A brand that sells pool goods online needs a cordless robot that cleans the floor of a private pool by itself. Its buyers own small pools, often above ground, and don't want a hose or cable in the water. They switch it on, lower it in, and later pull it out by a cord and rinse it. It must find its own way back from the walls, and the owner must be able to set it to run straight or in a curve.

It lives in chlorinated fresh water and dries in the sun. It must stop when it is out of the water. It arrives by parcel, and returned robots should be quick to put right. Emptying needs no tools.

It charges from the brand's 12.6 V, 1.8 A charger, whose keyed two-pole panel socket has an M13 thread. The battery must ship under UN 38.3.

The maker is an appliance firm with moulding and assembly halls. Its suppliers cover sheet metal, machining, extrusion, castings, rubber, springs, blow moulding, stamping, electronics and motors.

| Need | Target or limit |
|---|---|
| Volume | 30,000 a year |
| Pool | 50 m², 2 m deep, IP68 |
| Water cleaned | 10 m³/h |
| Finest dirt kept | 0.15 mm |
| Dirt held | 3 litres or more |
| Running time | 60 min, at 50 W input |
| Water and air | up to 35 °C |
| Floor ledges crossed | 5 mm |
| Size, length x width x height | 450 x 400 x 300 mm at most |
| Dry mass | 5.5 kg at most |
| Lift, part full of water, by cord or hand | 140 N |
| Force to open for emptying | 30 N at most |
| Moving pump parts | out of reach of a 12 mm test finger |
| Drop in its carton | 0.8 m |

# The design

**What the pool asks**

10 m³/h is 2.8 litres a second. All of it must enter near the floor, pass a fine filter and leave again. 50 W for an hour is 50 Wh, so there is no power to spare for a second job such as driving wheels. At 2 m the water presses with 20 kPa, which is mild for a 3 mm plastic wall. The seals are the harder task. The worst load comes at the pool's edge: a 5 kg robot with 9 litres still in it pulls with about 140 N.

**Driving with the water that is already pumped**

Driven wheels would need gearmotors and more sealed shafts, and would grip with only the robot's small weight under water. The filtered water can push instead. The nozzle's vanes leave about 1,690 mm² square to the flow, so the water leaves at 2.8 l/s / 1,690 mm² = 1.66 m/s and pushes with about 4.6 N. The wheels then run free.

To reverse, one pump could feed a diverter, but that needs an actuator and a seal in the main flow. I use two pumps back to back, one for each way, run in turn. The change of direction is then only a matter of current. Flaps at the idle nozzle are sucked shut, so dirty water enters there mainly through the slots beside the ring's springy detent.

**Steering, and staying on the floor**

A jet straight along the nozzle's axis can't steer by turning the nozzle. Three vanes therefore bend it 30° toward the floor. With the ring at 30° the sideways push is 4.6 x sin 30° x sin 30° = 1.15 N, and the robot curves. The ring clicks every 10° over ±40°.

The price is lift: 4.6 x sin 30° = 2.3 N upward at the trailing end. Two stainless plates in the tray, 0.86 kg together, answer that. They bring the weight under water to an estimated 0.93 kg, or 9 N. Without them about 1.7 N would be left, less than the lift.

Wheel size follows from the ledge. There the jet's lift and its push above the axles leave most of the remaining weight on the leading axle, and I count all of it: 9.1 - 2.3 = 6.8 N. A 128 mm wheel then needs 0.42 x 6.8 = 2.9 N to climb 5 mm. A 60 mm wheel would need 0.66 x 6.8 = 4.5 N, and only 4.6 x cos 30° = 4.0 N points forward. The wheels also stand 20 mm ahead of the nozzles, and so meet walls and carton first.

**Knowing the wall**

A timer set for a 10 m pool would leave the robot at the wall for half its time in a 5 m pool. Instead a weighted paddle hangs at the side. Drag tilts it under way, and it falls back when the robot stops. Its magnet is read by a Hall sensor through the sealed wall. The on-off knob works in the same way, with a magnet over a reed switch, so no switch shaft needs a seal. Two stainless pins sense water and stop the pumps on land.

The paddle's lever reaches in through a window in the hood. Left open, that window would let in unfiltered water through about 5 cm², so a closed cup is welded behind it, round the lever's inner end. The cup keeps the magnet 1.5 mm farther from the sensor, which costs a fifth of the field there.

**Tray, filter and inlets**

Dirt stays in the bottom tray, under a flat filter that lifts out. The two inlets are 140 x 22 mm and offset 27 mm to opposite sides, so together they sweep 194 mm. Sprung flaps keep the dirt in when the pumps stop. The drains' slots are 2 mm wide and would let fine dirt out when the robot is lifted, so the filter's mesh covers them on the inside. Four small rollers carry the belly over humps.

The filter's four panes give 4 x 96 x 162 mm = 620 cm², so water crosses the 0.1 mm mesh at only 45 mm/s. A clogged filter is the hard case: 5 kPa on 219 x 351 mm is 385 N upward at most. Ribs on the frame carry much of that to the floor of the sealed unit.

**Pumps and the sealed unit**

Moving 2.8 l/s against 5 kPa takes 14 W. The 775-size motor gives 0.11 N m at 3,000 rpm, or 35 W, which asks for a pump efficiency of 40 %, and for more by what the lip seals' friction takes, which is to be measured. The propeller is 54.4 mm across and sits directly on the shaft, without gears.

Some 15 W turns to heat. A plastic motor mount would keep it in the can, so each motor stands in a die-cast aluminium plate that the water cools. The plate also carries two lip seals with grease between them. Motor, plate and seals slide into the housing as a cartridge, on an O-ring.

The bought pack holds six 18650 cells: 11.1 V x 5.2 Ah = 58 Wh. Three in series suit the charger, and a ready pack brings its protection board and its transport test with it. All wiring stays inside the sealed unit, and no cable crosses a moving joint.

**Shells that latch and lift**

Hood and tray meet 62 mm above the floor. Each side cover ends in a springy tongue that hooks under the tray's lip. The barb leans 35°, so that load draws it in. The owner lifts by the shackle or by the lip of an end panel. At the shackle's lug the stress is 140 N / (2 x 3.6 x 4.1 mm) = 4.7 MPa, low for ASA.

**How the pieces are made**

At 30,000 a year the plastics are injection moulded.

- Outer shells are ASA, for the sun. The window's cup is ASA too, so that it welds to the hood. Hood and tray part on the seam, with slides for nozzle seats, axles and drains.
- Wheels, inlet flaps and filter frame are PP; nozzle flaps and rollers are acetal, which slides well when wet.
- Housing and lid are PC-ABS, and the propeller is glass-filled PP.
- The ballast is blanked from 316 plate, and the mesh is die cut and moulded into its frame, or glued over the drains.

Motors, pack, shaft seals, O-rings, socket, shackle, magnets and screws are bought.

**Building and mending**

Both pump cartridges go into the housing, then battery, carrier, board and lid, and the unit is leak tested alone. The window's cup is welded into the hood, and then nozzles, covers, panels and lever go on. The unit then enters from below and hangs on the collar's three screws. The tray gets drain meshes, ballast, flaps, wheels, rollers and brush; the filter is laid in and the hood latched on. For a returned robot, three screws release the whole sealed unit for exchange. Wheels come off by pinching the legs of their hub caps.

**Check against the brief**

- Pool of 50 m²: to be tested. At an estimated 16 m/min it sweeps 0.194 x 16 x 60 = 186 m² in an hour, with overlaps.
- 2 m and IP68: to be tested. Static O-rings are squeezed by 23 %.
- 10 m³/h: to be tested. The pump duct ends 1 mm short of the hood's wall, and some water will leak back there. With a clogged filter, the leaks named next would leave only 10 x 0.87 = 8.7 m³/h cleaned, so this need too requires them closed.
- Finest dirt: missed for part of the water. The mesh keeps 0.1 mm, but four air vents and the gap round the charging socket's neck leave about 0.8 cm² open, and the slots beside the idle nozzle's detent about 1 cm² more. With a clogged filter, 1.8 cm² x 2 m/s = 0.36 l/s enters there unfiltered, 13 % of the flow. Vents that let air out but shut under suction, a seal round the neck, and a detent without open slots have still to be worked out; the model that follows has none of them. The Hall sensor's reading through the window's cup and the draining time through the mesh are to be tested.
- Dirt held: met, with 3 litres needed. About 3.2 litres under the filter's flange and 0.9 in its dome, less 0.4 for ducts, ballast and pockets, make 3.7; the flaps' swing takes 0.3 of that.
- 60 min at 50 W: to be tested. A new pack holds 58 Wh for the 50, less what it loses under load. The margin is gone once the pack has lost 13 %. The board's charging diode costs most of that: it takes about 0.3 V, so the cells stop near 4.1 V, a tenth short of full. A MOSFET must replace it, and larger cells are needed if the hour is to outlast the pack's ageing.
- 35 °C: to be tested. The pumps stop when the pack reads 55 °C.
- 5 mm ledge: to be tested, 2.9 N needed at most and 4.0 N at hand.
- Size: met, 398 x 347 x 262 mm of the 450 x 400 x 300 allowed, and about 403 long with a nozzle's doors open.
- Mass: met by estimate, 4.9 kg of 5.5; the first robot is to be weighed.
- 140 N lift: to be tested at the panel screws, the latches and the hood's top round the lug. At the lug's hole even three times the mean stress, 14 MPa, is well below ASA's yield stress of some 40 MPa.
- Opening force: to be tested, about 25 N expected. Emptying needs no tools, as the latches pull open by hand and the filter lifts out.
- Test finger of 12 mm: met. The gaps are 5.4 mm before the propeller and about 10 mm behind it. The first can be touched when the hood is off. With 20 slimmer bars it would be 7.6 mm and let in a small child's finger, so the pump duct has 24, which keep out the 5.6 mm test finger for small children. They leave the water 14 % less room, and the loss of flow is to be tested. The second is reached only through the nozzle. Measured from the robot's middle, the nozzle's face lies 179 - 114 = 65 mm beyond the propeller, but only 179 - 120.5 = 58.5 mm beyond its shaft's tip, and children's test fingers are up to 58 mm long. That is too close. A fifth vane behind the propeller would narrow the gaps to about 8 mm and stop the 8.6 mm finger; it isn't in the model yet.
- Carton drop and UN 38.3: to be tested, the second by the pack's supplier.
- Charger: it fits the keyed M13 socket in the lid and the pack's 3 x 4.2 = 12.6 V, but can't fill the pack until the diode is replaced.
- Volume: met for the moulds. Even the wheels, 4 x 30,000 a year, take 2,000 hours at a minute each. Assembly time is still to be worked out.
- Stopping on land and turning back at walls: to be tested, with a wet lid and in a pool.
- Chlorine and sun: not shown. The acetal flaps and rollers and the PP hub caps need stabilised grades, proved in both.

The weakest point is the trailing axle. The lift acts 41 mm behind it, and so takes 2.3 x 311 / 270 = 2.6 N of its 4.5 N. Against a wall, the jet's push 61 mm above the axles takes 4.0 x 61 / 270 = 0.9 N more. That leaves 1.0 N to hold the end down, which is to be tested; if it is too little, the ballast plates must be thicker. Bent 42°, the jet would leave faster, push with 5.4 N and take 4.2 + 0.9 = 5.1 N there, more than that axle carries. The price of 30° is a wider curve. With the nozzle turned 30°, 1.15 x 311 / 270 = 1.3 N pushes the trailing axle aside while it carries about 2.2 N. It skids if its grip is less than 0.6 of that load, as I expect of wet PP. I accept this, because the skid is what makes the curve, but the curve is to be tested. The motor plate's turned faces are also bare metal up to the O-ring, and need a long soak in chlorinated water.

To the buyer: please don't release the robot until its vents, neck and nozzle detents hold back fine dirt too. By then the charging diode must also be replaced and the fifth vane fitted, and the jet angle must have proved itself at a wall and in a curve.

design.py (build123d, millimetres) builds the pieces and their assembly, and ends with product, the parts list, where each made piece names the folder of its shop programs. Its other words: bodies: what moves as one, the first standing still; joins: how the copies of a body hold; joints: a tree, each at 0 in the pose drawn; stops: copies that meet at the end of a range; followers: pushed along until they touch; rolls: how it runs on the floor; springs: their two ends; cables: drawn only; order: each copy with the way it comes from, and how far; show: about six seconds of the product at work; along: threaded on before the wire is fixed; limbs: a latch, tab or flap that bends as part of its piece; yearly: how many are made in a year; spec: the ratings, loads, sizes and flows of such a product; drives: what moves each axis. Part 1 of 3:

FILE: design.py
"""Cordless jet-driven pool floor cleaner. It travels along Y; the axles lie along X."""
import functools
import math

from build123d import *


DRAFT = 1  # usual draft, degrees
RIB_DRAFT = 0.6
WALL = 3  # hood, tray and sealed housing
SKIN = 2.5  # panels, ducts and pockets

# Wheels
AXLE_Y, AXLE_Z = 135, 64
WHEEL_R, WHEEL_W, WHEEL_X = AXLE_Z, 35, 138.5  # WHEEL_X: the inner face
BLOCKS, SPOKES = 26, 5
BAND_W = 10  # the smooth band in the middle of the tread
WINDOW_R, SPOKE_HALF, WINDOW_FLOOR = 49.5, 6.2, 11
HUB_TOP, CAP_D, CAP_T = 31.5, 21, 2
STUB_D, STUB_BORE, STUB_DRAFT, STUB_PLAY = 16.6, 10, 0.6, 0.17  # hollow axles, moulded on the tray
STUB_COLLAR_R, STUB_FROM, STUB_TO, END_PLAY = 11, 136.6, 169.3, 0.35
CAP_BARB, CAP_LEG_W, CAP_SLIT = 0.65, 6, 17

# Hood and tray
SEAM, FLOOR, TOP = 62, 15, 233.5
BARREL_R, FLARE_R, FLARE_X, END_X = 50, 55, 125, 136
HOOD_BARREL_Z, TRAY_BARREL_Z = 66.5, FLOOR + BARREL_R
SIDE_X, LEDGE_Z, FOOT_BLEND = 117, 77.5, 5
TOP_X, LEAN = 61.3, 16  # half width of the tower's top; its sides lean in
TOP_FRONT, TOP_REAR = 58, 53
TOWER_END = [(143, 125), (133, 125), (116, 182), (72, 196)]  # (y, z) under the end panel
PLATE_R, PLATE_T = 20, 3.2  # corner plates that carry the axles
JET_Z, SEAT_Y, SCOOP_R, SCOOP_BLEND = 125, 138, 40, 3
SPIGOT_R, SPIGOT_BORE, SPIGOT_END = 35.6, 31, 152
NOTCH_DEPTH, NOTCH_FLANK, NOTCH_END = 1.5, 40, 142.5  # a notch in the spigot for each tick of the scale
VENT_X, VENT_Y, VENT_D = 52, -4, 3
COVER_VENT_Z = 227.5  # lets the air out from under the side covers
END_VENT_Z = 114  # lets the air out of the room behind each wheel
LUG_Y, LUG_Z, LUG_R, LUG_T = -52.5, 240, 5.8, 4.4
WELL_X, WELL_Y, WELL_Z = 45, 98, 211  # screw wells under the panels
TAB_W, TAB_T = 12, 2  # a side cover's tabs lie between those wells and the panels
RAIL_X, RAIL_T, RAIL_TOP, COVER_HOOK_YS, COVER_DROP = 113, 2, 82.5, (63, 70), 5.5  # its hooks drop over rails on the ledge
RECESS_X, RECESS_W, RECESS_Z = 105.5, 60, 41  # finger recess under each latch
FINGER_W, FINGER_Z = 22, 52  # it runs on up behind the latch, between the hooks
BILGE = 5.5  # the tray's lower edges are rounded so far
DIMPLE_PITCH, DIMPLE_DEPTH, DIMPLE_R, DIMPLE_SWEEP_R, DIMPLE_ANGLE = 24.3, 2, 25, 91, 32  # four finger grooves under each end
DRAIN_SLOTS, DRAIN_SLOT_W, DRAIN_PITCH, DRAIN_FROM, DRAIN_TO = 16, 2, 3.4, 26.5, 38.5  # their mesh clears the brush's channel
STEM_D, STEM_Y, STEM_Z = 3, 5, 45
WEEP_X, WEEP_D = 130, 3  # drains the room behind each corner plate
PIP_Y, PIP_D = 90, 6  # the stump of the tray's sprue

# Side covers: corners of one half as (y, z, radius)
COVER_BASE = [(70, 33, 4), (149.5, 114, 6), (110.5, 228, 37), (0, 235, 900)]
COVER_RIDGE = [(57, 72, 20), (103, 149, 14), (72, 220.5, 22), (0, 224, 700)]
COVER_OPENING = [(49, 90, 7), (81, 149, 18), (58, 206, 7), (0, 215.5, 120)]
RIDGE_X, RIDGE_Z, RIDGE_LEAN = 84, 223, 18.3
COVER_T = 3.4  # square to the tower's side
SCALLOPS = [(185, 68, 113), (160, 78, 125), (135, 75, 134)]  # z, y of the inner tip, y of the outer tip
SCALLOP_DEPTH = 4
ARCH_R = 62  # clears the half-round ends
LATCH_W, LATCH_ROOT = 58, 66
LATCH_T, HOOK_YS, HOOK_X, HOOK_HEEL, HOOK_PLAY = 2, (12.5, 27.5), 114.4, 116.4, 0.6
GUIDE_Y, GUIDE_PLAY = 36, 0.15  # ribs beside the latch centre the tray
HOOK_BARB, HOOK_RAMP = 35, 24  # the barb keeps the hook in under load; the ramp leads it over the tray's rim

# End panels
PANEL_FOOT, PANEL_KNEE, PANEL_R = (148.7, 127), (116, 227), 36  # (y, z)
PANEL_LIP_Y, PANEL_LIP_Z, PANEL_TOP = 84, 219, 230
PANEL_HALF_FOOT, PANEL_HALF_TOP = 87.5, 60.8
CONE_R, CONE_Y = 39.3, 147.6
LIP_DISH_D, LIP_DISH_DEPTH = 23, 0.5
TICK_STEP = 10

# Nozzles; z is measured back from the ring's face
RING_Y, RING_L, RING_R, RING_TIP_R = 179, 40.2, 38.6, 37.4
RING_BORE, FLUTES = 35.2, 20
NOZZLE_TURN = 40
DOOR_R, DOOR_T, DOOR_HINGE, DOOR_KNUCKLE, DOOR_GAP, DOOR_EDGE = 33.5, 1.8, 28, 28, 0.3, 3.5  # DOOR_EDGE: from the pin
TONGUE_HINGE, TONGUE_KNUCKLE, TONGUE_TOP, TONGUE_R = 27.5, 16, -2, 7.5
PIN_D, PIN_L, PIN_DEPTH, KNUCKLE_R, TAIL_L, TAIL_W, TAIL_T = 2.2, 2.6, 3, 2, 4.6, 8, 2
FLAP_OPEN = 80
DETENT_W, DETENT_ROOT, DETENT_R, DETENT_NOSE_R = 16, 10, 37.25, 1.5  # a springy tongue in the ring's underside
THROAT_R, SEAT_W, SEAT_T, THROAT_END, GATE_FLAT = 30.5, 1.7, 2.2, 21.5, 34.6
VANE_YS, VANE_FROM, VANE_TO, VANE_IN, VANE_OUT, VANE_T = (-13, 0.5, 14), 21, 3, 18, 30, 1.8  # they turn the jet by VANE_OUT degrees

# Knob, collar and lever
KNOB_Y, KNOB_R, KNOB_TOP, KNOB_RIBS = 11.5, 25, 249.3, 40
COLLAR_R, COLLAR_EAR_R, COLLAR_SCREW_R, COLLAR_FLOOR = 35.7, 6.7, 39, 226
KNOB_FLANGE_R, KNOB_MAGNET_R, KNOB_LUG, KNOB_LUG_OFF = 30, 28, 9, 253  # under the collar; the last is the lug's bearing
LEAF_T, LEAF_FROM, LEAF_TO, LEAF_NOSE = 2.4, 64, 116, 1.5  # a leaf in the flange's rim is the knob's detent
COLLAR_KEY_R, COLLAR_KEY_D = 32.6, 2.6
LAMP_R = 15
MAGNET_D, MAGNET_H, MAGNET_SUNK = 6, 3, 0.7  # potted under epoxy
LEVER_Y, LEVER_Z, LEVER_X = 11.5, 178.5, 80  # LEVER_X: the hub's inner face
LEVER_ARM, LEVER_SWING, CRANK_D, CRANK_L, CRANK_BEND, SLOT_W = 28, 35, 9.4, 22, -2, 14.5
PIVOT_D, PIVOT_L, LEVER_HUB_D, LEVER_HUB_L = 7, 13, 15, 18.5
PADDLE = [(-13, 7), (-80, 28), (-70, 39), (-13, 37.5)]  # (up, outward) from the hub
PADDLE_T = 12
WEIGHT_D, WEIGHT_L, WEIGHT_AT = 6, 20, (-69.5, 32)

# Inside and under the tray
INLET_X, INLET_L, INLET_Y0, INLET_Y1 = 27, 140, 105.5, 127.5
HINGE_Y, HINGE_Z, SEAT_SLOPE, INLET_OPEN = 133, 55, 45, 60
FLAP_L, FLAP_W, FLAP_T, FLAP_EAR = 45, 147, 2, 7
ROD_D, ROD_L, FLAP_BORE, ROD_SCREW_AT = 3, 160, 3.3, (78.2, 4)
SPRING_WIRE, SPRING_R, SPRING_TURNS, SPRING_PITCH, SPRING_LEG = 0.5, 2.25, 5, 0.6, 18
ROLLER_YS, ROLLER_Z, ROLLER_D, ROLLER_W = (-150, -35, 35, 150), 17.2, 26, 4.5
ROLLER_PIN_D, ROLLER_PIN_L, ROLLER_SCREW_X = 4, 18, 12
BRUSH_L, BRUSH_W, BRUSH_TOP, BRUSH_HOOKS, BRUSH_HOOK_L = 204, 12, 22, (-93, -31, 31, 93), 9
BALLAST_L, BALLAST_Y0, BALLAST_Y1, BALLAST_T, BALLAST_Z = 198, 12, 78, 4.76, 21
BALLAST_SCREW_X, BALLAST_SCREW_Y = 70, 38
FILTER_W, FILTER_L, FILTER_FLANGE, FILTER_TOP, FILTER_BAR = 230.2, 366, 2.5, 74, 2.5
FILTER_BODY_W, FILTER_BODY_L, SKIRT_T = 219.2, 351, 1.6
MESH_T = 0.2

# Sealed pump and battery unit
CAN_R, CAN_FLOOR, CAN_RIM, FLANGE_R, FLANGE_T = 58, 93, 170, 64.5, 4.4
LID_R, LID_TOP, LID_SCREW_R, LID_SCREWS = 52, 221.5, 67.5, 6
NECK_R, NECK_TOP, SOCKET_WALL, SOCKET_FLATS = 21.4, 245.5, 5.5, 11.6
PORT_Y, PORT_R, PORT_SCREW_R = 77, 23.7, 35.5
GLAND_R, GLAND_L, GLAND_LEAD, SLEEVE_L = 25.9, 6.2, 2.2, 18  # for the O-ring 47 x 3
MOTOR_D, MOTOR_L, MOTOR_BOSS, MOTOR_HOLES = 42, 66, 17.5, 29  # frame size 775
SHAFT_D, SHAFT_FLAT = 6, 5
MOTOR_PLATE_T, SEAL_D, SEAL_W, SEAL_AT = 3.5, 16, 7, 4.8
PROP_D, PROP_AT, PROP_HUB_L, PROP_PITCH, BLADES = 54.4, 23, 14, 48, 3
DUCT_R, DUCT_FOOT_R, DUCT_FROM, DUCT_TO, GUARD_BARS = 28, 31.8, 22, 57, 24
VANES, VANE_PITCH, VANE_L = 4, 11.2, 8
PACK_X, PACK_Y, PACK_H, PACK_Z = 68, 57, 38, 148
PAD_T, PAD_FITTED = 3, 2
CARRIER_SCREW_X, CARRIER_SCREW_Y = 44, 3  # off centre, so that the carrier fits one way only
BOARD_X, BOARD_Y, BOARD_T, BOARD_Z = 76, 62, 1.6, 193.5
BOARD_TAB_X, BOARD_TAB_W = 46.5, 11  # brings the Hall sensor near the lever's magnet
BOARD_HOLE_Y = 26  # the screws' tips stand over the pack's round edges, where it can't reach them
BOARD_HOLES = [(-30, -BOARD_HOLE_Y), (-30, BOARD_HOLE_Y), (27, -BOARD_HOLE_Y), (30, BOARD_HOLE_Y)]  # one is out of step, so that the board fits one way only
PLUGS = {"J1": (29, -12), "J2": (29, 12), "J3": (-29, -12), "J4": (0, 24), "J5": (0, -19), "J6": (-8, 25)}  # middles of the board's sockets
PROBES, TURRET_H = [(-24, -33), (24, -33)], 5  # the water sensor's screws stand on turrets, which shed the water
REED_Y, REED_L, REED_W = 39, 20, 5
SMALL_GLAND = 1.15  # depth for an O-ring of cord 1.5

# Thread-forming screws 3.5 and 3: their cored pilots, at the mouth
PILOT, CLEAR, SMALL_PILOT = 2.9, 3.9, 2.5

ENDS = (Rot(0, 0, 0), Rot(0, 0, 180))
ALONG_X = Plane.YZ.location
JET = Plane((0, 0, JET_Z), x_dir=(-1, 0, 0), z_dir=(0, 1, 0)).location  # z along the jet, y up
LEVER = Plane((-LEVER_X, LEVER_Y, LEVER_Z), x_dir=(0, -1, 0), z_dir=(-1, 0, 0)).location  # z outward, y up
KNOB = Pos(0, KNOB_Y, 0)
INLET_HINGE = Pos(INLET_X, HINGE_Y, HINGE_Z) * Rot(SEAT_SLOPE, 0, 0)
DRAIN = Pos(RECESS_X, 0, RECESS_Z) * Rot(0, DRAFT, 0) * Pos(0, 0, STEM_Z - RECESS_Z) * ALONG_X  # the recess's back wall, between the drain flap's stems
AXLES = [end * Pos(0, y, AXLE_Z) * ALONG_X for end in ENDS for y in (-AXLE_Y, AXLE_Y)]  # z outward


def tan(angle):
    return math.tan(math.radians(angle))


def polar(r, angle):
    return r * math.cos(math.radians(angle)), r * math.sin(math.radians(angle))


def wall_x(z):
    """Half width of the tower at height z."""
    return TOP_X + (TOP - z) * tan(LEAN)


COLLAR_SCREWS = [polar(COLLAR_SCREW_R, a) for a in (30, 150, 270)]
PORT_SCREWS = [polar(PORT_SCREW_R, a) for a in (45, 135, 225, 315)]
CARRIER_SCREWS = [(side * CARRIER_SCREW_X, CARRIER_SCREW_Y) for side in (-1, 1)]
COLLAR_KEY = polar(COLLAR_KEY_R, KNOB_LUG_OFF - 90)
LID_EARS = [polar(LID_SCREW_R, 360 / LID_SCREWS * k) for k in range(LID_SCREWS)]
ROD_TOP = HINGE_Z + ROD_D / 2 + 0.1
ROD_SCREWS = [end * Pos(INLET_X + side * ROD_SCREW_AT[0], HINGE_Y + ROD_SCREW_AT[1]) for end in ENDS for side in (-1, 1)]
ROLLER_SCREWS = [(side * ROLLER_SCREW_X, y) for y in ROLLER_YS for side in (-1, 1)]
BRUSH_HOOK_PLACES = [Pos(x, 0) * ENDS[k % 2] for k, x in enumerate(BRUSH_HOOKS)]  # the barbs face forward and back in turn


def turned(*points, arc=360):
    """An outline of (radius, z), turned about Z."""
    with BuildPart() as body:
        with BuildSketch(Plane.XZ):
            Polygon(*points, align=None)
        revolve(axis=Axis.Z, revolution_arc=arc)
    return body.part


def post(d, z0, z1, draft=DRAFT):
    """A round post, d across at z0, that narrows toward z1."""
    return turned((0, z0), (d / 2, z0), (d / 2 - abs(z1 - z0) * tan(draft), z1), (0, z1))


def block(w, l, z0, z1, draft=DRAFT, r=0):
    """A block, w by l at z0, that narrows toward z1 (or widens, with a negative draft)."""
    if draft < 0:
        grow = abs(z1 - z0) * tan(-draft)
        return block(w + 2 * grow, l + 2 * grow, z1, z0, -draft, r and r + grow)
    with BuildPart() as body:
        with BuildSketch():
            RectangleRounded(w, l, r) if r else Rectangle(w, l)
        extrude(amount=abs(z1 - z0), taper=draft)
    return Pos(0, 0, z0) * Rot(180 * (z1 < z0), 0, 0) * body.part


def prism(plane, points, start, end):
    """An outline on a plane, drawn out along its normal."""
    with BuildPart() as body:
        with BuildSketch(plane.offset(start)):
            Polygon(*points, align=None)
        extrude(amount=end - start)
    return body.part


def inset(points, t):
    """An anticlockwise outline with every side moved inward by t."""
    corners = []
    for a, b, c in zip(points[-1:] + points[:-1], points, points[1:] + points[:1]):
        n, m = (Vector(p[1] - q[1], q[0] - p[0]).normalized() for p, q in ((a, b), (b, c)))
        corner = Vector(b[0], b[1]) + (n + m) * (t / (1 + n.dot(m)))
        corners.append((corner.X, corner.Y))
    return corners


def mirrored(half):
    """A symmetric outline from its right half, given from the bottom up."""
    return [*half, *((-p[0], *p[1:]) for p in reversed(half) if p[0])]


def rounded(points, radii):
    """A closed wire through corners in space, each with its radius."""
    arcs = []
    for a, b, c, r in zip(points[-1:] + points[:-1], points, points[1:] + points[:1], radii):
        u, v = (a - b).normalized(), (c - b).normalized()
        half = math.radians(u.get_angle(v)) / 2
        arcs.append((b + u * (r / math.tan(half)), b + (u + v).normalized() * (r / math.sin(half) - r), b + v * (r / math.tan(half))))
    return Wire([e for arc, following in zip(arcs, arcs[1:] + arcs[:1]) for e in (Edge.make_three_point_arc(*arc), Edge.make_line(arc[2], following[0]))])


# ---------------------------------------------------------------- hood

def arch(x, y, z, r, foot, lean=2):
    """Across X: a half circle about (y, z) on legs that spread down to foot."""
    dy, dz = polar(r, lean)
    spread = dy + (z + dz - foot) * tan(lean)
    a, b, c, d = (x, y + spread, foot), (x, y + dy, z + dz), (x, y - dy, z + dz), (x, y - spread, foot)
    return Wire([Edge.make_line(a, b), Edge.make_three_point_arc(b, (x, y, z + r), c), Edge.make_line(c, d), Edge.make_line(d, a)])


def barrel_outline(t, past):
    """(radius, x) along a half-round end, which flares toward the wheels."""
    flare = FLARE_X + t * 0.26
    rim = BARREL_R - t + (past - flare) * (FLARE_R - BARREL_R) / (END_X - FLARE_X)
    return [(rim, -past), (BARREL_R - t, -flare), (BARREL_R - t, flare), (rim, past)]


def collar_body(grow, z0, z1):
    """The three-eared shape of the collar, narrowing from z0 to z1."""
    with BuildPart() as body:
        add(post(2 * (COLLAR_R + grow), z0, z1))
        with Locations(*COLLAR_SCREWS):
            add(post(2 * (COLLAR_EAR_R + grow), z0, z1))
    return body.part


def scoop(t):
    """The hollow in the half-round end in which the nozzle lies; its back wall has draft."""
    with BuildPart() as body:
        add(JET * post(2 * (SCOOP_R + t), SEAT_Y - 10, 200, -RIB_DRAFT))
        split(bisect_by=Plane((0, SEAT_Y - t, JET_Z), z_dir=(0, 1, tan(RIB_DRAFT))))
    return body.part


@functools.cache
def hood_form(t):
    """The hood as a solid, t inside its skin."""
    foot = SEAM - t
    rings = [arch(x, AXLE_Y, HOOD_BARREL_Z, r, foot) for r, x in barrel_outline(t, END_X - t)]
    for k, side in ((0, -1), (-1, 1)):  # the end walls have draft
        rings[k] = rings[k].rotate(Axis((side * (END_X - t), 0, foot), (0, 1, 0)), -side * RIB_DRAFT)
    barrel = Solid.make_loft(rings, ruled=True)
    with BuildPart() as tower:
        end = [(TOWER_END[0][0] + 1.5, 50), *TOWER_END]
        with BuildSketch(Plane.YZ) as side_view:
            Polygon(*inset([*end, (TOP_REAR, TOP), (-TOP_FRONT, TOP), *((-y, z) for y, z in reversed(end))], t), align=None)
            fillet(side_view.vertices().group_by(Axis.Y)[-1], 4 - t)
        extrude(amount=END_X, both=True)
        end_view = mirrored([(SIDE_X + 0.5, 40), (SIDE_X - 0.15, LEDGE_Z), (wall_x(LEDGE_Z), LEDGE_Z), (wall_x(TOP + 9), TOP + 9)])
        add(prism(Plane.XZ, inset(end_view, t), -200, 200), mode=Mode.INTERSECT)
        split(bisect_by=Plane.XY.offset(foot))
    with BuildPart() as form:
        add(tower.part)
        for end in ENDS:
            add(end * barrel)
        if not t:  # the tower's foot blends into the half-round ends
            fillet([e for e in form.edges() if abs(e.center().Y) > AXLE_Y - 30 and abs(e.center().X) < FLARE_X - 15
                    and 100 < e.center().Z < HOOD_BARREL_Z + BARREL_R + 0.1 and e.bounding_box().max.Z < JET_Z - 1], FOOT_BLEND)
        for end in ENDS:
            add(end * Rot(0, 0, 90) * Solid.extrude(Face(arch(100, 0, JET_Z, RING_R - t, 95)), (SEAT_Y + 1 - t - 100, 0, 0)))
            add(end * scoop(t), mode=Mode.SUBTRACT)
        if not t:
            fillet([e for e in form.edges() if abs(e.center().X) < 1 and abs(e.center().Y) > RING_Y and e.center().Z > HOOD_BARREL_Z + 10],
                   SCOOP_BLEND)
        with Locations(*[(x, y) for x in (-WELL_X, WELL_X) for y in (-WELL_Y, WELL_Y)]):
            add(post(14.6 - 1.8 * t, WELL_Z - TAB_T - t, 176, -DRAFT))
        add(KNOB * collar_body(1 + t, TOP + 1, COLLAR_FLOOR - t), mode=Mode.SUBTRACT)
    return form.part


def cover_vent():
    return Pos(0, 0, COVER_VENT_Z) * ALONG_X * post(VENT_D, wall_x(COVER_VENT_Z) + 1, wall_x(COVER_VENT_Z) - 4.5, 0)


def end_vents():
    """Of one side: through the end walls, at the top of the rooms that the filter's skirt shuts off."""
    return [Pos(0, y, END_VENT_Z) * ALONG_X * post(VENT_D, END_X + 3, END_X - WALL - 1, 0) for y in (-AXLE_Y, AXLE_Y)]


def lever_slot(grow=0, depth=18):
    """The curved window for the lever's crank; its ends are the lever's stops. Grown, it shapes the cup behind the window."""
    with BuildPart() as slot:
        with BuildSketch():
            reach = LEVER_SWING - math.degrees((SLOT_W - CRANK_D - 0.25) / 2 / LEVER_ARM)
            SlotArc(Edge.make_circle(LEVER_ARM, start_angle=90 - reach, end_angle=90 + reach), SLOT_W + 2 * grow)
        extrude(amount=depth, taper=RIB_DRAFT)
    return LEVER * Pos(0, 0, -3) * Rot(0, 180, 0) * slot.part


def plate_notch():
    return Solid.extrude(Face(arch(END_X - 5, AXLE_Y, AXLE_Z, PLATE_R + 0.7, SEAM - 4, 4)), (6, 0, 0))


def detent_notches():
    """V-notches under the spigot, one for each tick; beyond them it is relieved, so that the nozzle slides on."""
    floor, high = SPIGOT_R - NOTCH_DEPTH, NOTCH_DEPTH + 0.3
    half = high / tan(NOTCH_FLANK)
    with BuildPart() as notches:
        with PolarLocations(floor, 2 * NOZZLE_TURN // TICK_STEP + 1, 270 - NOZZLE_TURN, 2 * NOZZLE_TURN, endpoint=True):
            add(Pos(0, 0, SEAT_Y + 0.6) * Rot(0, -RIB_DRAFT, 0) * prism(Plane.XY, [(0, 0), (high, -half), (high, half)], 0, NOTCH_END - SEAT_Y))
        add(Rot(0, 0, 265 - NOZZLE_TURN) * turned((floor - 0.1, NOTCH_END), (SPIGOT_R + 1, NOTCH_END), (SPIGOT_R + 1, SPIGOT_END + 1),
                                                  (floor - 0.25, SPIGOT_END + 1), arc=2 * NOZZLE_TURN + 10))
    return notches.part


def filter_skirt():
    """It presses on the filter's flange all round, and parts the clean water from the rooms behind the wheels."""
    w, l = FILTER_BODY_W + 1.2, FILTER_BODY_L + 1.2
    return block(w + 2 * SKIRT_T, l + 2 * SKIRT_T, SEAM, 120, -0.5, 6.6 + SKIRT_T) - block(w, l, SEAM, 120, 0.5, 6.6)


@functools.cache
def make_hood():
    with BuildPart() as hood:
        add(hood_form(0))
        add(hood_form(WALL), mode=Mode.SUBTRACT)
        add(filter_skirt() & hood_form(WALL / 2))
        for end in ENDS:
            add([end * Pos(0, y - AXLE_Y) * plate_notch() for y in (-AXLE_Y, AXLE_Y)], mode=Mode.SUBTRACT)
            # the nozzle turns on this spigot
            add(end * JET * (turned((0, SEAT_Y - 1), (SPIGOT_R + 0.1, SEAT_Y - 1), (SPIGOT_R - 0.05, SPIGOT_END - 0.6), (SPIGOT_R - 0.6, SPIGOT_END),
                                    (0, SPIGOT_END)) - detent_notches()))
            add(end * JET * post(2 * SPIGOT_BORE + 0.4, SPIGOT_END, SEAT_Y - 4.5, RIB_DRAFT), mode=Mode.SUBTRACT)
            add([end * vent for vent in (cover_vent(), *end_vents())], mode=Mode.SUBTRACT)
            for side in (-1, 1):  # rails for the side cover's hooks
                near, far = COVER_HOOK_YS
                add(end * Pos(RAIL_X, side * (near + far) / 2) * block(RAIL_T, far - near + 5, RAIL_TOP, LEDGE_Z - 1, -DRAFT))
        with Locations(*[(x, y) for x in (-WELL_X, WELL_X) for y in (-WELL_Y, WELL_Y)]):
            add(post(CLEAR, WELL_Z - TAB_T - 4, WELL_Z, 0), mode=Mode.SUBTRACT)
        # top: the neck of the sealed unit, the collar's screws and key, two air vents, the lug for the shackle
        with Locations(KNOB):
            add(post(2 * NECK_R + 3.2, COLLAR_FLOOR - 4, COLLAR_FLOOR + 1, 0), mode=Mode.SUBTRACT)
            add(Pos(COLLAR_KEY) * post(COLLAR_KEY_D + 0.6, COLLAR_FLOOR - 4, COLLAR_FLOOR + 1, 0), mode=Mode.SUBTRACT)
            with Locations(*COLLAR_SCREWS):
                add(post(CLEAR, COLLAR_FLOOR - 4, COLLAR_FLOOR + 1, 0), mode=Mode.SUBTRACT)
        with Locations((-VENT_X, VENT_Y), (VENT_X, VENT_Y)):
            add(post(VENT_D, TOP - 4, TOP + 1, 0), mode=Mode.SUBTRACT)
        with BuildPart() as lug:
            add(Solid.extrude(Face(arch(-3, LUG_Y, LUG_Z, LUG_R, TOP - 2.5)), (6, 0, 0)))
            add(Pos(0, LUG_Y) * block(LUG_T, 20, TOP - 3, TOP + 15), mode=Mode.INTERSECT)
            add(Pos(0, LUG_Y, LUG_Z) * ALONG_X * post(4.4, -4, 4, 0), mode=Mode.SUBTRACT)
        # the lever's post and window
        add(LEVER * turned((0, -4.6), (5.6, -4.6), (5.5, -0.2), (PIVOT_D / 2 + 0.1, -0.2), (PIVOT_D / 2 - 0.03, PIVOT_L - 0.4),
                           (PIVOT_D / 2 - 0.4, PIVOT_L), (0, PIVOT_L)) - hood_form(WALL / 2))
        add(LEVER * post(SMALL_PILOT, PIVOT_L, -1, RIB_DRAFT), mode=Mode.SUBTRACT)
        add(lever_slot(), mode=Mode.SUBTRACT)
    return hood.part


def make_window_cup():
    """Welded to the hood's inner face, it shuts the lever's window off from the clean water."""
    with BuildPart() as cup:
        add(lever_slot(2, CRANK_L - 1) & hood_form(WALL))
        add(lever_slot(0.5, CRANK_L - 2.2), mode=Mode.SUBTRACT)
    return cup.part


# ---------------------------------------------------------------- side cover with its latch

def hexagon(half, x_of, grow=0):
    corners = mirrored(half)
    return rounded([Vector(x_of(z), y, z) for y, z in inset([c[:2] for c in corners], -grow)], [c[2] + grow for c in corners])


def ridge_x(z):
    return RIDGE_X + (RIDGE_Z - z) * tan(RIDGE_LEAN)


def half_width(half, z):
    """The y of a hexagon's side at height z."""
    a, b = half[:2] if z < half[1][1] else half[1:3]
    return a[0] + (b[0] - a[0]) * (z - a[1]) / (b[1] - a[1])


def scallop(z, half, tip_y):
    """A round-bottomed groove that is deepest at the ridge and runs out at tip_y, on the slope down to the outline half."""
    ridge, foot = Vector(ridge_x(z), half_width(COVER_RIDGE, z), z), Vector(wall_x(z) + 2, half_width(half, z), z)
    tip = ridge + (foot - ridge) * ((tip_y - ridge.Y) / (foot.Y - ridge.Y))
    run = ridge - Vector(SCALLOP_DEPTH, 0, 0) - tip
    outward = Vector(abs(run.Y), -run.X * math.copysign(1, run.Y), 0).normalized()
    corners = [tip - run * 0.2 + outward * a + Vector(0, 0, b) for a, b in ((-3.6, -3.2), (16, -11), (16, 22))]
    return Solid.extrude(Face(rounded(corners, (5.4, 1, 1))), run * 1.9)


def cover_form():
    """The cover as a solid: a bevel up to the ridge, and a funnel down to the six-sided opening."""
    with BuildPart() as form:
        add(Solid.make_loft([hexagon(COVER_BASE, lambda z: wall_x(z) - 6, 0.25), hexagon(COVER_BASE, lambda z: wall_x(z) + 2),
                             hexagon(COVER_RIDGE, ridge_x),
                             hexagon(COVER_OPENING, lambda z: wall_x(z) + 1.2), hexagon(COVER_OPENING, lambda z: wall_x(z) - 2, -0.2)], ruled=True))
        for z, inner, outer in SCALLOPS:
            for groove in (scallop(z, COVER_BASE, outer), scallop(z + 0.3, COVER_OPENING, inner)):
                add([groove, groove.mirror(Plane.XZ)], mode=Mode.SUBTRACT)
    return form.part


def cover_room(t):
    x, z = polar(t, LEAN)
    return Pos(-x, 0, -z) * cover_form()


def behind_cover():
    """What the tower and the tray's side take up."""
    return prism(Plane.XZ, [(0, 0), (SIDE_X + 0.6, 0), (SIDE_X + 0.6, LEDGE_Z + 0.3), (wall_x(LEDGE_Z + 0.3) + 0.1, LEDGE_Z + 0.3),
                            (wall_x(270) + 0.1, 270), (0, 270)], -200, 200)


def barb_z(x):
    """Height of the slanted face under the tray's lip, on which a latch hangs."""
    return RECESS_Z + (HOOK_HEEL - x) * tan(HOOK_BARB)


HOOK_TOP = [(SIDE_X + 0.5, RECESS_Z + 0.6), (SIDE_X + 0.2, RECESS_Z - HOOK_PLAY), (HOOK_HEEL, RECESS_Z - HOOK_PLAY), (HOOK_X, barb_z(HOOK_X) - HOOK_PLAY)]


def latch_hook():
    """A barbed shelf on three ribs, whose edges are the lead-in. Two of them leave room for a fingertip between."""
    def ramp(z):
        return HOOK_X + (RECESS_Z - z) * tan(HOOK_RAMP), z

    near, far = HOOK_YS
    with BuildPart() as hook:
        shelf = [(SIDE_X + 5.8, RECESS_Z + 0.8), *HOOK_TOP, ramp(RECESS_Z), ramp(RECESS_Z - 2.6), (SIDE_X + 4.6, RECESS_Z - 2.8)]
        add(prism(Plane.XZ, shelf, -far, -near))
        ribs = prism(Plane.XZ, [(SIDE_X + 4.7, RECESS_Z - 2), ramp(RECESS_Z - 2), ramp(33.6), (SIDE_X + 2.8, 33.6)], -far, -near)
        for y in (near + 1.2, (near + far) / 2, far - 1.2):
            add(ribs & Pos(0, y, RECESS_Z) * ALONG_X * block(1.3, 20, HOOK_X - 1, SIDE_X + 7, -DRAFT))
    return hook.part


def rail_notch():
    """(x, z) of the room for the hood's rail, under a cover's hooks."""
    inner, outer = RAIL_X - RAIL_T / 2 - 0.15, RAIL_X + RAIL_T / 2 + 0.3
    return [(inner - 0.6, LEDGE_Z), (outer + 0.6, LEDGE_Z), (outer, RAIL_TOP), (inner, RAIL_TOP), (inner, LEDGE_Z + 1.5)]


def cover_rib(outline, y):
    """An outline of (x, z), as a rib behind the cover's face."""
    return prism(Plane.XZ, outline, -y - 2, -y + 2) & Pos(0, y, LEDGE_Z) * ALONG_X * block(1.5, 80, 104, 135, -0.5)


def cover_fixings():
    """Of one half: a tab for the panel's screw with its gusset, two hooks that bear on the hood's rail, and a rib that guides the tray."""
    tab = Pos(0, WELL_Y, WELL_Z - TAB_T / 2) * ALONG_X * block(TAB_W, TAB_T - 0.18, WELL_X - TAB_W / 2, 90, -0.5)
    gusset = [(WELL_X + 8, WELL_Z - 1), (WELL_X + 8, WELL_Z - 5), (90, WELL_Z - 19), (90, WELL_Z - 1)]
    tab += prism(Plane.XZ, gusset, -WELL_Y - 2, -WELL_Y + 2) & Pos(0, WELL_Y, WELL_Z) * ALONG_X * block(1.5, 60, WELL_X, 95, -0.5)
    hook = [(135, LEDGE_Z + 0.3), (107.5, LEDGE_Z + 0.6), (107.5, RAIL_TOP + 6), (135, RAIL_TOP + 16)]
    face = SIDE_X + GUIDE_PLAY
    guide = [(135, SEAM - 15), (face + 2, SEAM - 14), (face - 0.1, SEAM - 8), (face, SEAM - 1), (135, SEAM)]
    return [tab - Pos(WELL_X, WELL_Y) * post(CLEAR, WELL_Z + 1, WELL_Z - TAB_T - 1, 0), cover_rib(guide, GUIDE_Y),
            *(cover_rib(hook, y) - prism(Plane.XZ, rail_notch(), -200, 200) for y in COVER_HOOK_YS)]


@functools.cache
def make_side_cover():
    with BuildPart() as cover:
        add(cover_form())
        add(cover_room(COVER_T), mode=Mode.SUBTRACT)
        add(behind_cover(), mode=Mode.SUBTRACT)
        with Locations(*[Pos(0, y, AXLE_Z - 1) * ALONG_X for y in (-AXLE_Y - 1, AXLE_Y + 1)]):
            add(post(2 * ARCH_R, 80, 140, -DRAFT), mode=Mode.SUBTRACT)
        for fixing in cover_fixings():
            trimmed = fixing & (cover_room(COVER_T / 2) + behind_cover())
            add([trimmed, trimmed.mirror(Plane.XZ)])
        # the latch: a thinned tongue between two slits; 25 N at its lower edge pulls the hooks out of the tray's recess
        low, high = COVER_BASE[0][1], COVER_RIDGE[0][1]
        foot, ridge = Vector(wall_x(low) + 2 - LATCH_T, low), Vector(ridge_x(high) - LATCH_T, high)
        root = foot + (ridge - foot) * ((LATCH_ROOT + 2 - low) / (high - low))
        add(prism(Plane.XZ, [(110, low), foot, root, (110, root.Y + 1)], -LATCH_W / 2, LATCH_W / 2), mode=Mode.SUBTRACT)
        with Locations(*[Pos(0, y, (LATCH_ROOT + 25) / 2) * ALONG_X for y in (-LATCH_W / 2, LATCH_W / 2)]):
            add(block(1.2, LATCH_ROOT - 25, 110, 140, 0), mode=Mode.SUBTRACT)
        add([latch_hook(), latch_hook().mirror(Plane.XZ)])
        add(Pos(0, 0, -85) * ALONG_X * post(242, 110, 130, 0), mode=Mode.SUBTRACT)
    return cover.part


# ---------------------------------------------------------------- end panel

@functools.cache
def panel_form(t):
    """The panel as a solid, t inside its skin: a slope, a round knee, and the cone that carries the scale."""
    (foot_y, foot_z), (knee_y, knee_z) = PANEL_FOOT, PANEL_KNEE
    low = foot_z - 10
    outline = [(PANEL_LIP_Y - 2 - 1.8 * t, low), (foot_y + (foot_y - knee_y) * 10 / (knee_z - foot_z), low), PANEL_KNEE, (PANEL_LIP_Y, PANEL_TOP)]
    with BuildPart() as form:
        with BuildSketch(Plane.YZ) as side_view:
            Polygon(*inset(outline, t), align=None)
            knee, lip = side_view.vertices().sort_by(Axis.Y)[-2:]
            fillet(knee, PANEL_R - t)
            fillet(lip, SKIN + 0.5 - t)
        extrude(amount=100 + t, both=True)
        tip = CONE_Y - t * math.sqrt(2)
        add(JET * turned((0, tip - 24), (CONE_R + 24, tip - 24), (CONE_R - 4, tip + 4), (0, tip + 4)))
    return form.part


@functools.cache
def make_end_panel():
    with BuildPart() as panel:
        add(panel_form(0))
        add(panel_form(SKIN), mode=Mode.SUBTRACT)
        for x in (-64, 64):  # ribs that stand on the hood
            add(Pos(x, 141.5) * block(1.4, 10, JET_Z, 170, -RIB_DRAFT) & panel_form(SKIN / 2))
        add(Pos(0, PANEL_LIP_Y) * block(220, 16, 100, PANEL_LIP_Z, 0), mode=Mode.SUBTRACT)
        add(prism(Plane.XZ, mirrored([(PANEL_HALF_FOOT, PANEL_FOOT[1]), (PANEL_HALF_TOP, PANEL_TOP + 1)]), -160, -70), mode=Mode.INTERSECT)
        for x in (-64, 64):
            add(Pos(x, 140) * block(1.4, 6, JET_Z, PANEL_FOOT[1] + 0.5, 0))
        add(JET * post(2 * CONE_R, SEAT_Y, 160, 0), mode=Mode.SUBTRACT)
        # the lip is the handle: ribs lead a lift from it to the screw bosses
        add(Pos(0, WELL_Y) * block(2 * WELL_X, 1.3, WELL_Z + 3, TOP, -RIB_DRAFT) & panel_form(SKIN / 2))
        rib = prism(Plane.YZ, [(80, PANEL_LIP_Z + 0.5), (88, PANEL_LIP_Z + 0.5), (93, WELL_Z + 0.6), (107, WELL_Z + 0.6), (124, 184), (140, 184),
                               (140, TOP), (80, TOP)], -2, 2)
        for x, tip in ((WELL_X / 3, 1), (WELL_X - 3.2, 1.5), (WELL_X + 3.2, 1.5)):
            for side in (-1, 1):
                add(Pos(side * x, 0) * (rib & block(tip, 300, 183, TOP, -0.5)) & panel_form(SKIN / 2))
        for x in (-WELL_X, WELL_X):
            add(Pos(x, WELL_Y) * post(7.2, WELL_Z, TOP, -DRAFT) & panel_form(SKIN / 2))
            add(Pos(x, WELL_Y) * post(PILOT, WELL_Z, WELL_Z + 14.5, RIB_DRAFT), mode=Mode.SUBTRACT)
        fall = math.degrees(math.atan2(PANEL_TOP - PANEL_KNEE[1], PANEL_KNEE[0] - PANEL_LIP_Y))
        with Locations(Pos(0, PANEL_LIP_Y, PANEL_TOP) * Rot(-fall, 0, 0)):  # a shallow half-round dish in the middle of the lip
            add(post(LIP_DISH_D, -LIP_DISH_DEPTH, 1, -30), mode=Mode.SUBTRACT)
        for angle in range(-NOZZLE_TURN, NOZZLE_TURN + 1, TICK_STEP):  # the scale
            length = 5 if angle % (2 * TICK_STEP) else 9
            with Locations(JET * Rot(0, 0, angle) * Pos(0, CONE_R + 1, CONE_Y - 1) * Rot(-45, 0, 0)):
                Box(0.8, length, 0.5, align=(Align.CENTER, Align.MIN, Align.CENTER), mode=Mode.SUBTRACT)
    return panel.part


# ---------------------------------------------------------------- tray

def over_inlet():
    """The room above the slanted seat of an inlet flap."""
    return INLET_HINGE * Pos(0, -18) * block(INLET_L + 12, 58, 0, 60, 0)


def dimple(t):
    """A finger groove, placed from the axis of a half-round end."""
    with BuildPart() as groove:
        with BuildSketch():
            with Locations((0, DIMPLE_SWEEP_R + DIMPLE_R)):
                Circle(DIMPLE_R + t)
        revolve(axis=Axis.X, revolution_arc=36)
    return Rot(-DIMPLE_ANGLE, 0, 0) * Pos(0, BARREL_R - DIMPLE_DEPTH - DIMPLE_SWEEP_R) * Rot(-18, 0, 0) * groove.part


@functools.cache
def tray_form(t):
    """The tray as a solid, t inside its skin, less the pockets that open downward."""
    s = t * SKIN / WALL
    with BuildPart() as form:
        side, floor, bilge = SIDE_X - t - (SEAM - FLOOR - BILGE) * tan(DRAFT), FLOOR + t, BILGE - t
        with BuildSketch(Plane.XZ):
            with BuildLine():
                Line((0, floor), (side - bilge, floor))
                RadiusArc((side - bilge, floor), (side, floor + bilge), -1.1 * bilge)
                Polyline((side, floor + bilge), (SIDE_X - t + t * tan(DRAFT), SEAM + t), (0, SEAM + t))
                mirror(about=Plane.YZ)
            make_face()
        extrude(amount=AXLE_Y, both=True)
        with BuildPart() as barrel:
            add(Pos(0, AXLE_Y, TRAY_BARREL_Z) * ALONG_X * turned((0, -END_X - 2), *barrel_outline(t, END_X + 2), (0, END_X + 2)))
            add(block(2 * (END_X - t), 400, SEAM + t, 0, RIB_DRAFT), mode=Mode.INTERSECT)
            with Locations((0, AXLE_Y, TRAY_BARREL_Z)):
                with GridLocations(DIMPLE_PITCH, 0, 4, 1):
                    add(dimple(t), mode=Mode.SUBTRACT)
        for end in ENDS:
            add(end * barrel.part)
        for end in ENDS:
            with Locations(end):
                add(Pos(INLET_X, (INLET_Y0 + INLET_Y1) / 2) * block(INLET_L + 2 * s, INLET_Y1 - INLET_Y0 + 2 * s, HINGE_Z + t, 5, -RIB_DRAFT),
                    mode=Mode.SUBTRACT)
                add(Pos(RECESS_X + 10, 0) * block(20 + 2 * s, RECESS_W + 2 * s, RECESS_Z + 1.4 * s, 5, -DRAFT), mode=Mode.SUBTRACT)
                add(Pos(RECESS_X + 10 + (FINGER_Z - RECESS_Z) * tan(DRAFT) - 0.4 * s * tan(DRAFT), 0) * block(20 + 2 * s, FINGER_W + 2 * s, FINGER_Z + s, RECESS_Z, -DRAFT),
                    mode=Mode.SUBTRACT)
        add(block(BRUSH_L + 1 + 2 * s, BRUSH_W + 0.6 + 2 * s, BRUSH_TOP + s, 5, -DRAFT), mode=Mode.SUBTRACT)
        for y in ROLLER_YS:
            with BuildPart(mode=Mode.SUBTRACT):
                add(Solid.extrude(Face(arch(-8, y, ROLLER_Z, ROLLER_D / 2 + 1.5 + s, 5)), (16, 0, 0)))
                add(Pos(0, y) * block(ROLLER_W + 1.6 + 2 * s, 50, 4, 40), mode=Mode.INTERSECT)
    return form.part


def roller_pin_slot(y, t=0):
    return Pos(0, y) * block(ROLLER_PIN_L + 0.5 + 2 * t, ROLLER_PIN_D + 0.1 + 2 * t, ROLLER_Z + ROLLER_PIN_D / 2 + t, FLOOR - 1 + 2 * t, -DRAFT)


def rod_well(t=0):
    """It cores the tall boss of a rod's screw from below."""
    return post(3.4 + 2 * t, ROD_TOP - 11 + t, FLOOR - 1, -1.2)


def drain_slots():
    """A grille that keeps the leaves in, and holes for its flap's stems. It begins above the sand that settles on the floor."""
    wall = RECESS_X + 0.5, RECESS_X - SKIN - 1
    slots = [Pos(0, (k - (DRAIN_SLOTS - 1) / 2) * DRAIN_PITCH, (DRAIN_FROM + DRAIN_TO) / 2) * ALONG_X * block(DRAIN_SLOT_W, DRAIN_TO - DRAIN_FROM, *wall)
             for k in range(DRAIN_SLOTS)]
    return slots + [Pos(0, y, STEM_Z) * ALONG_X * post(STEM_D, RECESS_X + 1, wall[1], 0) for y in (-STEM_Y, STEM_Y)]


def stub_r(x):
    """Radius of an axle, which narrows outward."""
    return STUB_D / 2 - (x - STUB_FROM) * tan(STUB_DRAFT)


def stub_bore():
    r, start = STUB_BORE / 2, END_X - PLATE_T
    mouth = r + (STUB_TO - start) * tan(STUB_DRAFT)
    return turned((0, start - 1), (r - tan(STUB_DRAFT), start - 1), (mouth, STUB_TO - 0.6), (mouth + 0.6, STUB_TO), (0, STUB_TO))


@functools.cache
def corner_plate():
    """The half-round plate with its axle; two gussets stiffen it."""
    with BuildPart() as plate:
        add(Solid.extrude(Face(arch(END_X - 6, 0, AXLE_Z, PLATE_R, SEAM)), (8, 0, 0)))
        add(Pos(END_X - WALL / 2, 0) * block(WALL, 60, SEAM, 90, RIB_DRAFT), mode=Mode.INTERSECT)
        add(Pos(0, 0, AXLE_Z) * ALONG_X * turned((0, END_X - 1), (STUB_COLLAR_R, END_X - 1), (STUB_COLLAR_R, STUB_FROM), (STUB_D / 2 + 0.4, STUB_FROM),
                                                 (STUB_D / 2, STUB_FROM + 0.4), (stub_r(STUB_TO), STUB_TO - 0.8), (stub_r(STUB_TO) - 0.5, STUB_TO),
                                                 (0, STUB_TO)))
        add(Pos(END_X - PLATE_T + 0.5, 0) * block(1, 18, AXLE_Z - 9, AXLE_Z + 8, 0))
        for y in (-9, 9):
            gusset = prism(Plane.XZ, [(END_X - 2, AXLE_Z + 16), (END_X - 12, AXLE_Z + 12), (END_X - 16, 17.5), (END_X - 2, 13.6)], -12, 12)
            add(gusset & Pos(END_X - 8, y) * block(30, 1.7, AXLE_Z + 16, 5, -0.5))
    return plate.part


FORK_X = FLAP_W / 2 + 0.4  # the inner faces of the forks that hold an inlet flap's rod

@functools.cache
def make_tray():
    inside = tray_form(WALL / 2)
    with BuildPart() as tray:
        add(tray_form(0))
        add(tray_form(WALL), mode=Mode.SUBTRACT)
        for end in ENDS:
            add(end * over_inlet(), mode=Mode.SUBTRACT)
            # the side walls run on through the half-round ends; ribs stiffen the walls
            ribs = [Pos(SIDE_X - 1.75, y) * block(2.1, 104, SEAM, 5, -0.5) for y in (-AXLE_Y, AXLE_Y)]
            ribs += [prism(Plane.XZ, [(SIDE_X - 1, SEAM - 4), (SIDE_X - 6, SEAM - 4), (SIDE_X - 13, FLOOR), (SIDE_X - 1, FLOOR)], y - 0.9, y + 0.9)
                     & Pos(SIDE_X, -y) * block(40, 1.1, SEAM - 4, 5, -0.5) for y in (-55, 55)]
            ribs += [prism(Plane.YZ, [(186, SEAM - 4), (176, SEAM - 4), (160, 20), (186, 20)], x - 2, x + 2)
                     & Pos(x, 170) * block(1.2, 60, SEAM - 4, 5, -0.5) for x in (-65, -20, 20, 65)]
            ribs += [prism(Plane.YZ, [(INLET_Y0 - 1, FLOOR + 8), (INLET_Y0 - 4, FLOOR + 8), (INLET_Y0 - 9, FLOOR + 1), (INLET_Y0 - 1, FLOOR + 1)],
                           INLET_X + x - 0.8, INLET_X + x + 0.8) & Pos(INLET_X + x, 100) * block(1.2, 30, FLOOR + 6, 5, -DRAFT)
                     for x in (-54, -18, 18, 54)]
            # seats for the flap's rod, with stops for the rod's ends and for the flap's tail
            forks = []
            for side in (-1, 1):
                forks.append(Pos(INLET_X + side * (FORK_X - 0.6), HINGE_Y - 3.1) * block(4.4, 1.6, HINGE_Z - 6.5, 5, -0.5))
                forks.append(Pos(INLET_X + side * (FORK_X + 1.6), HINGE_Y + 1.2) * block(2.6, 9.4, ROD_TOP, 5, -0.5))
                forks.append(Pos(INLET_X + side * (ROD_L / 2 - 1), HINGE_Y + 1) * block(6.2, 3.2, ROD_TOP, 5, -0.5))
                forks.append(Pos(INLET_X + side * (FORK_X - 2.5), HINGE_Y + 6.8) * block(1.6, 3, HINGE_Z - 2.4, 5, -0.5))
                forks.append(Pos(INLET_X + side * (FORK_X + 0.6), HINGE_Y + 6.2) * block(6, 1.4, HINGE_Z - 3.5, 5, -0.5))
            add([end * (rib & inside) for rib in ribs] + [end * (fork & block(300, 400, FLOOR + 2, SEAM, 0)) for fork in forks])
            add([end * slot for slot in drain_slots()], mode=Mode.SUBTRACT)
            # the groove in the recess's roof, behind the lip that the latch hangs on
            back = HOOK_X - 0.4
            groove = [(HOOK_HEEL + 0.5, barb_z(HOOK_HEEL + 0.5)), (back, barb_z(back)), (back - 0.4, barb_z(back)), (back - 0.9, RECESS_Z - 0.3)]
            add(end * prism(Plane.XZ, groove, -HOOK_YS[1] - 1.5, HOOK_YS[1] + 1.5), mode=Mode.SUBTRACT)
            # bosses and rails for a ballast plate
            with Locations(end):
                with Locations(*[(x, BALLAST_SCREW_Y) for x in (-BALLAST_SCREW_X, BALLAST_SCREW_X)]):
                    add(post(6.4, FLOOR + 1, BALLAST_Z + BALLAST_T - 0.2))
                    add(post(SMALL_PILOT, BALLAST_Z + BALLAST_T, FLOOR + 2, RIB_DRAFT), mode=Mode.SUBTRACT)
                    with Locations((-5, 6), (5, 6)):
                        add(block(1.8, 56, FLOOR + 1, BALLAST_Z))
        # a flange screw beside each fork keeps the rod in its seat
        with Locations(*ROD_SCREWS):
            add(post(6.6, ROD_TOP, FLOOR + 2, -1.2))
            add(post(SMALL_PILOT, ROD_TOP, ROD_TOP - 9, RIB_DRAFT), mode=Mode.SUBTRACT)
            add(rod_well(), mode=Mode.SUBTRACT)
        seat = mirrored([(0.7, -ROD_D / 2), (ROD_D / 2 + 0.1, -0.6), (ROD_D / 2 + 0.15, 1.2), (ROD_D / 2 + 0.45, 1.8)])
        with Locations(*[end * Pos(INLET_X, HINGE_Y, HINGE_Z) for end in ENDS]):
            add(prism(Plane.YZ, seat, -ROD_L / 2 - 0.5, ROD_L / 2 + 0.5), mode=Mode.SUBTRACT)
        # the filter's flange lies in this rebate
        add(block(FILTER_W + 0.8, FILTER_L + 0.8, SEAM - FILTER_FLANGE, SEAM + 1, 0, 1), mode=Mode.SUBTRACT)
        add([end * Pos(0, y) * corner_plate() for end in ENDS for y in (-AXLE_Y, AXLE_Y)])
        add([axle * stub_bore() for axle in AXLES], mode=Mode.SUBTRACT)
        add(Pos(0, PIP_Y) * post(PIP_D, FLOOR + 1, TRAY_BARREL_Z - FLARE_R, 8))
        with GridLocations(2 * WEEP_X, 2 * AXLE_Y, 2, 2):
            add(post(WEEP_D, FLOOR - 5, FLOOR + 3, 0), mode=Mode.SUBTRACT)
        # rollers: a slot for each pin, and at both its ends a boss for a flange screw that keeps it in
        with Locations(*ROLLER_SCREWS):
            add(post(6.6, FLOOR + 1, FLOOR + 12))
        for y in ROLLER_YS:
            add(roller_pin_slot(y, 2))
            add(Pos(0, y) * block(2 * ROLLER_SCREW_X + 10, 9, FLOOR, FLOOR + 6, -DRAFT) - inside)
            add(Pos(0, y) * block(ROLLER_W + 1.2, 20, FLOOR - 1, ROLLER_Z + 6), mode=Mode.SUBTRACT)
            add(roller_pin_slot(y), mode=Mode.SUBTRACT)
        with Locations(*ROLLER_SCREWS):
            add(post(SMALL_PILOT, FLOOR - 1, FLOOR + 10, RIB_DRAFT), mode=Mode.SUBTRACT)
        with Locations(*[place * Pos(0, -1.35) for place in BRUSH_HOOK_PLACES]):  # sleeves for the brush's hooks, with room along the bar
            add(block(10.4, 6.6, BRUSH_TOP + 1, BRUSH_TOP + BRUSH_HOOK_L - 0.3))
            add(block(6.6, 2.7, BRUSH_TOP - 1, BRUSH_TOP + BRUSH_HOOK_L, -RIB_DRAFT), mode=Mode.SUBTRACT)
    return tray.part


# ---------------------------------------------------------------- wheel

def window(grow, z0, z1, draft=9):
    """One of the five rounded triangles between the forked spokes; it narrows from z0 to z1."""
    apex = (SPOKE_HALF - grow) / math.sin(math.pi / SPOKES)
    with BuildPart() as body:
        with BuildSketch() as outline:
            Polygon((apex, 0), (apex + 70, -70 * tan(180 / SPOKES)), (apex + 70, 70 * tan(180 / SPOKES)), align=None)
            add(Rot(0, 0, 180) * Face(Wire.make_circle(WINDOW_R + grow)), mode=Mode.INTERSECT)
            fillet(outline.vertices().sort_by(Axis.X)[0], 10 + grow)
            fillet(outline.vertices().group_by(Axis.X)[-1], 6.5 + grow)
        extrude(amount=abs(z1 - z0), taper=draft)
    return Pos(0, 0, z0) * Rot(180 * (z1 < z0), 0, 0) * body.part


def wheel_dish(drop):
    """All that lies behind the wheel's dished face, less drop."""
    return turned((0, -5), (56, -5), (56, WHEEL_W - drop), (WINDOW_R + 1.5, WHEEL_W - drop), (CAP_D / 2, HUB_TOP + 1.3 - drop),
                  (0, HUB_TOP + 1.3 - drop))


HUB_FROM, HUB_TO = STUB_FROM + END_PLAY - WHEEL_X, STUB_TO - END_PLAY - WHEEL_X  # the hub's faces


def wheel_room(t):
    """The hollow back of the wheel, with t of its walls taken in."""
    rim = WHEEL_R - 4.4
    with BuildPart() as room:
        add(turned((0, -1), (rim + t / 2, -1), (rim - 0.25 + t, WHEEL_W / 2 + 4), (rim - 2 + t, WHEEL_W - 3 + t), (WINDOW_R + 4.5, WHEEL_W - 3 + t),
                   (WINDOW_R + 2.9, WHEEL_W - 5.6 + t),
                   (CAP_D / 2, HUB_TOP - 4.4 + t), (0, HUB_TOP - 4.4 + t)))
        with PolarLocations(0, SPOKES):
            add(window(2.6 - t, WHEEL_W, WINDOW_FLOOR - 2.4 + t), mode=Mode.SUBTRACT)
        add(post(2 * (STUB_COLLAR_R - t), HUB_FROM, WHEEL_W, -STUB_DRAFT), mode=Mode.SUBTRACT)
    return room.part


@functools.cache
def make_wheel():
    r, middle, band = WHEEL_R, WHEEL_W / 2, BAND_W / 2
    with BuildPart() as wheel:
        with BuildSketch(Plane.XZ):
            with BuildLine():
                Polyline((r - 2.4, 0.8), (r - 3.1, 0), (0, 0), (0, HUB_TOP), (CAP_D / 2 + 1.3, HUB_TOP), (CAP_D / 2 + 1.8, HUB_TOP - 1.8),
                         (WINDOW_R + 1.2, WHEEL_W - 3), (WINDOW_R + 2.8, WHEEL_W), (r - 5.5, WHEEL_W))
                RadiusArc((r - 5.5, WHEEL_W), (r - 2.8, WHEEL_W - 2), 3)
                RadiusArc((r - 2.8, WHEEL_W - 2), (r - 0.6, middle + band), 45)
                Polyline((r - 0.6, middle + band), (r - 0.1, middle + band - 0.3), (r, middle), (r - 0.1, middle - band + 0.3),
                         (r - 0.6, middle - band))
                RadiusArc((r - 0.6, middle - band), (r - 2.4, 0.8), 60)
            make_face()
        revolve(axis=Axis.Z)
        with PolarLocations(0, SPOKES):  # a raised rim round each window
            add(window(2, HUB_TOP - 3, WHEEL_W, 2) & wheel_dish(0.3))
        add(wheel_room(0), mode=Mode.SUBTRACT)
        add(post(2 * STUB_COLLAR_R, HUB_FROM, 1, -STUB_DRAFT))
        with PolarLocations(0, SPOKES):
            add(Pos(18, 0) * block(19, 1.5, WINDOW_FLOOR - 1, HUB_TOP - 2.5, -RIB_DRAFT))
            add(Pos(51, 0) * block(18, 1.5, WINDOW_FLOOR - 1, WHEEL_W - 2.4, -RIB_DRAFT))
            add(window(0, WHEEL_W, WINDOW_FLOOR), mode=Mode.SUBTRACT)
            add(window(-4.1, WINDOW_FLOOR + 0.1, WINDOW_FLOOR - 2.6, 0) - post(70, 0, WHEEL_W, 0), mode=Mode.SUBTRACT)
            add(Pos(28, 0) * post(7, WINDOW_FLOOR + 1, WINDOW_FLOOR - 3, 0), mode=Mode.SUBTRACT)
        inner, outer = (stub_r(WHEEL_X + z) + STUB_PLAY for z in (HUB_FROM, HUB_TO))
        add(turned((0, HUB_FROM), (inner + 0.7, HUB_FROM), (inner, HUB_FROM + 0.7), (outer, HUB_TO), (CAP_D / 2 + 0.3, HUB_TO),
                   (CAP_D / 2 + 0.4, WHEEL_W), (0, WHEEL_W)), mode=Mode.SUBTRACT)
        for side, shift in ((-1, 0), (1, 180 / BLOCKS)):  # two staggered rows of tread blocks
            with PolarLocations(r + 0.3, BLOCKS, shift):
                add(Pos(0, 0, middle + side * (band + 0.9)) * Rot(0, -side * 7.5, 0) * block(3.8, 1.3, 0, side * 14, -2), mode=Mode.SUBTRACT)
    return wheel.part


CAP_STEM = STUB_TO - END_X + PLATE_T + 0.1  # from the head to the barbs


def make_hub_cap():
    """Its head keeps the wheel on. Its legs snap in behind the corner plate, and are pinched there to take the wheel off."""
    r, leg = CAP_D / 2, STUB_BORE / 2 - 0.15
    with BuildPart() as cap:
        add(turned((0, 0), (0, -CAP_STEM - 3.5), (leg - 0.5, -CAP_STEM - 3.5), (leg + CAP_BARB, -CAP_STEM - 0.6), (leg + CAP_BARB, -CAP_STEM),
                   (leg, -CAP_STEM), (leg, 0)))
        add(block(20, CAP_LEG_W, 0, -50, 0), mode=Mode.INTERSECT)
        add(block(4, 12, 0, -50, 0), mode=Mode.SUBTRACT)
        add(block(6, 2, 0, CAP_SLIT - CAP_STEM - 3.5, 0))  # a web joins the legs above the slit
        add(turned((0, 0), (r, 0), (r - 0.05, CAP_T - 0.6), (r - 0.8, CAP_T), (0, CAP_T)))
    return cap.part


# ---------------------------------------------------------------- nozzle

KNUCKLES = (DOOR_KNUCKLE, DOOR_KNUCKLE, TONGUE_KNUCKLE)
DOOR_HINGES = [Pos(0, 0, -PIN_DEPTH) * Rot(0, 0, turn) * Pos(reach, 0)  # x outward, y along the pin
               for turn, reach in ((0, DOOR_HINGE), (180, DOOR_HINGE), (270, TONGUE_HINGE))]
DETENT_TIP = SPIGOT_R - NOTCH_DEPTH + 0.5
RING_STEP = SPIGOT_END + 0.2 - RING_Y


def tongue_outline(grow):
    with BuildSketch() as outline:
        with BuildLine():
            x, y = polar(TONGUE_R + grow, 16)
            top = TONGUE_TOP - TONGUE_R
            foot = x + (top + y + 40) * tan(16)
            Polyline((-x, top + y), (-foot, -40), (foot, -40), (x, top + y))
            ThreePointArc((x, top + y), (0, TONGUE_TOP + grow), (-x, top + y))
        make_face()
    return outline.sketch
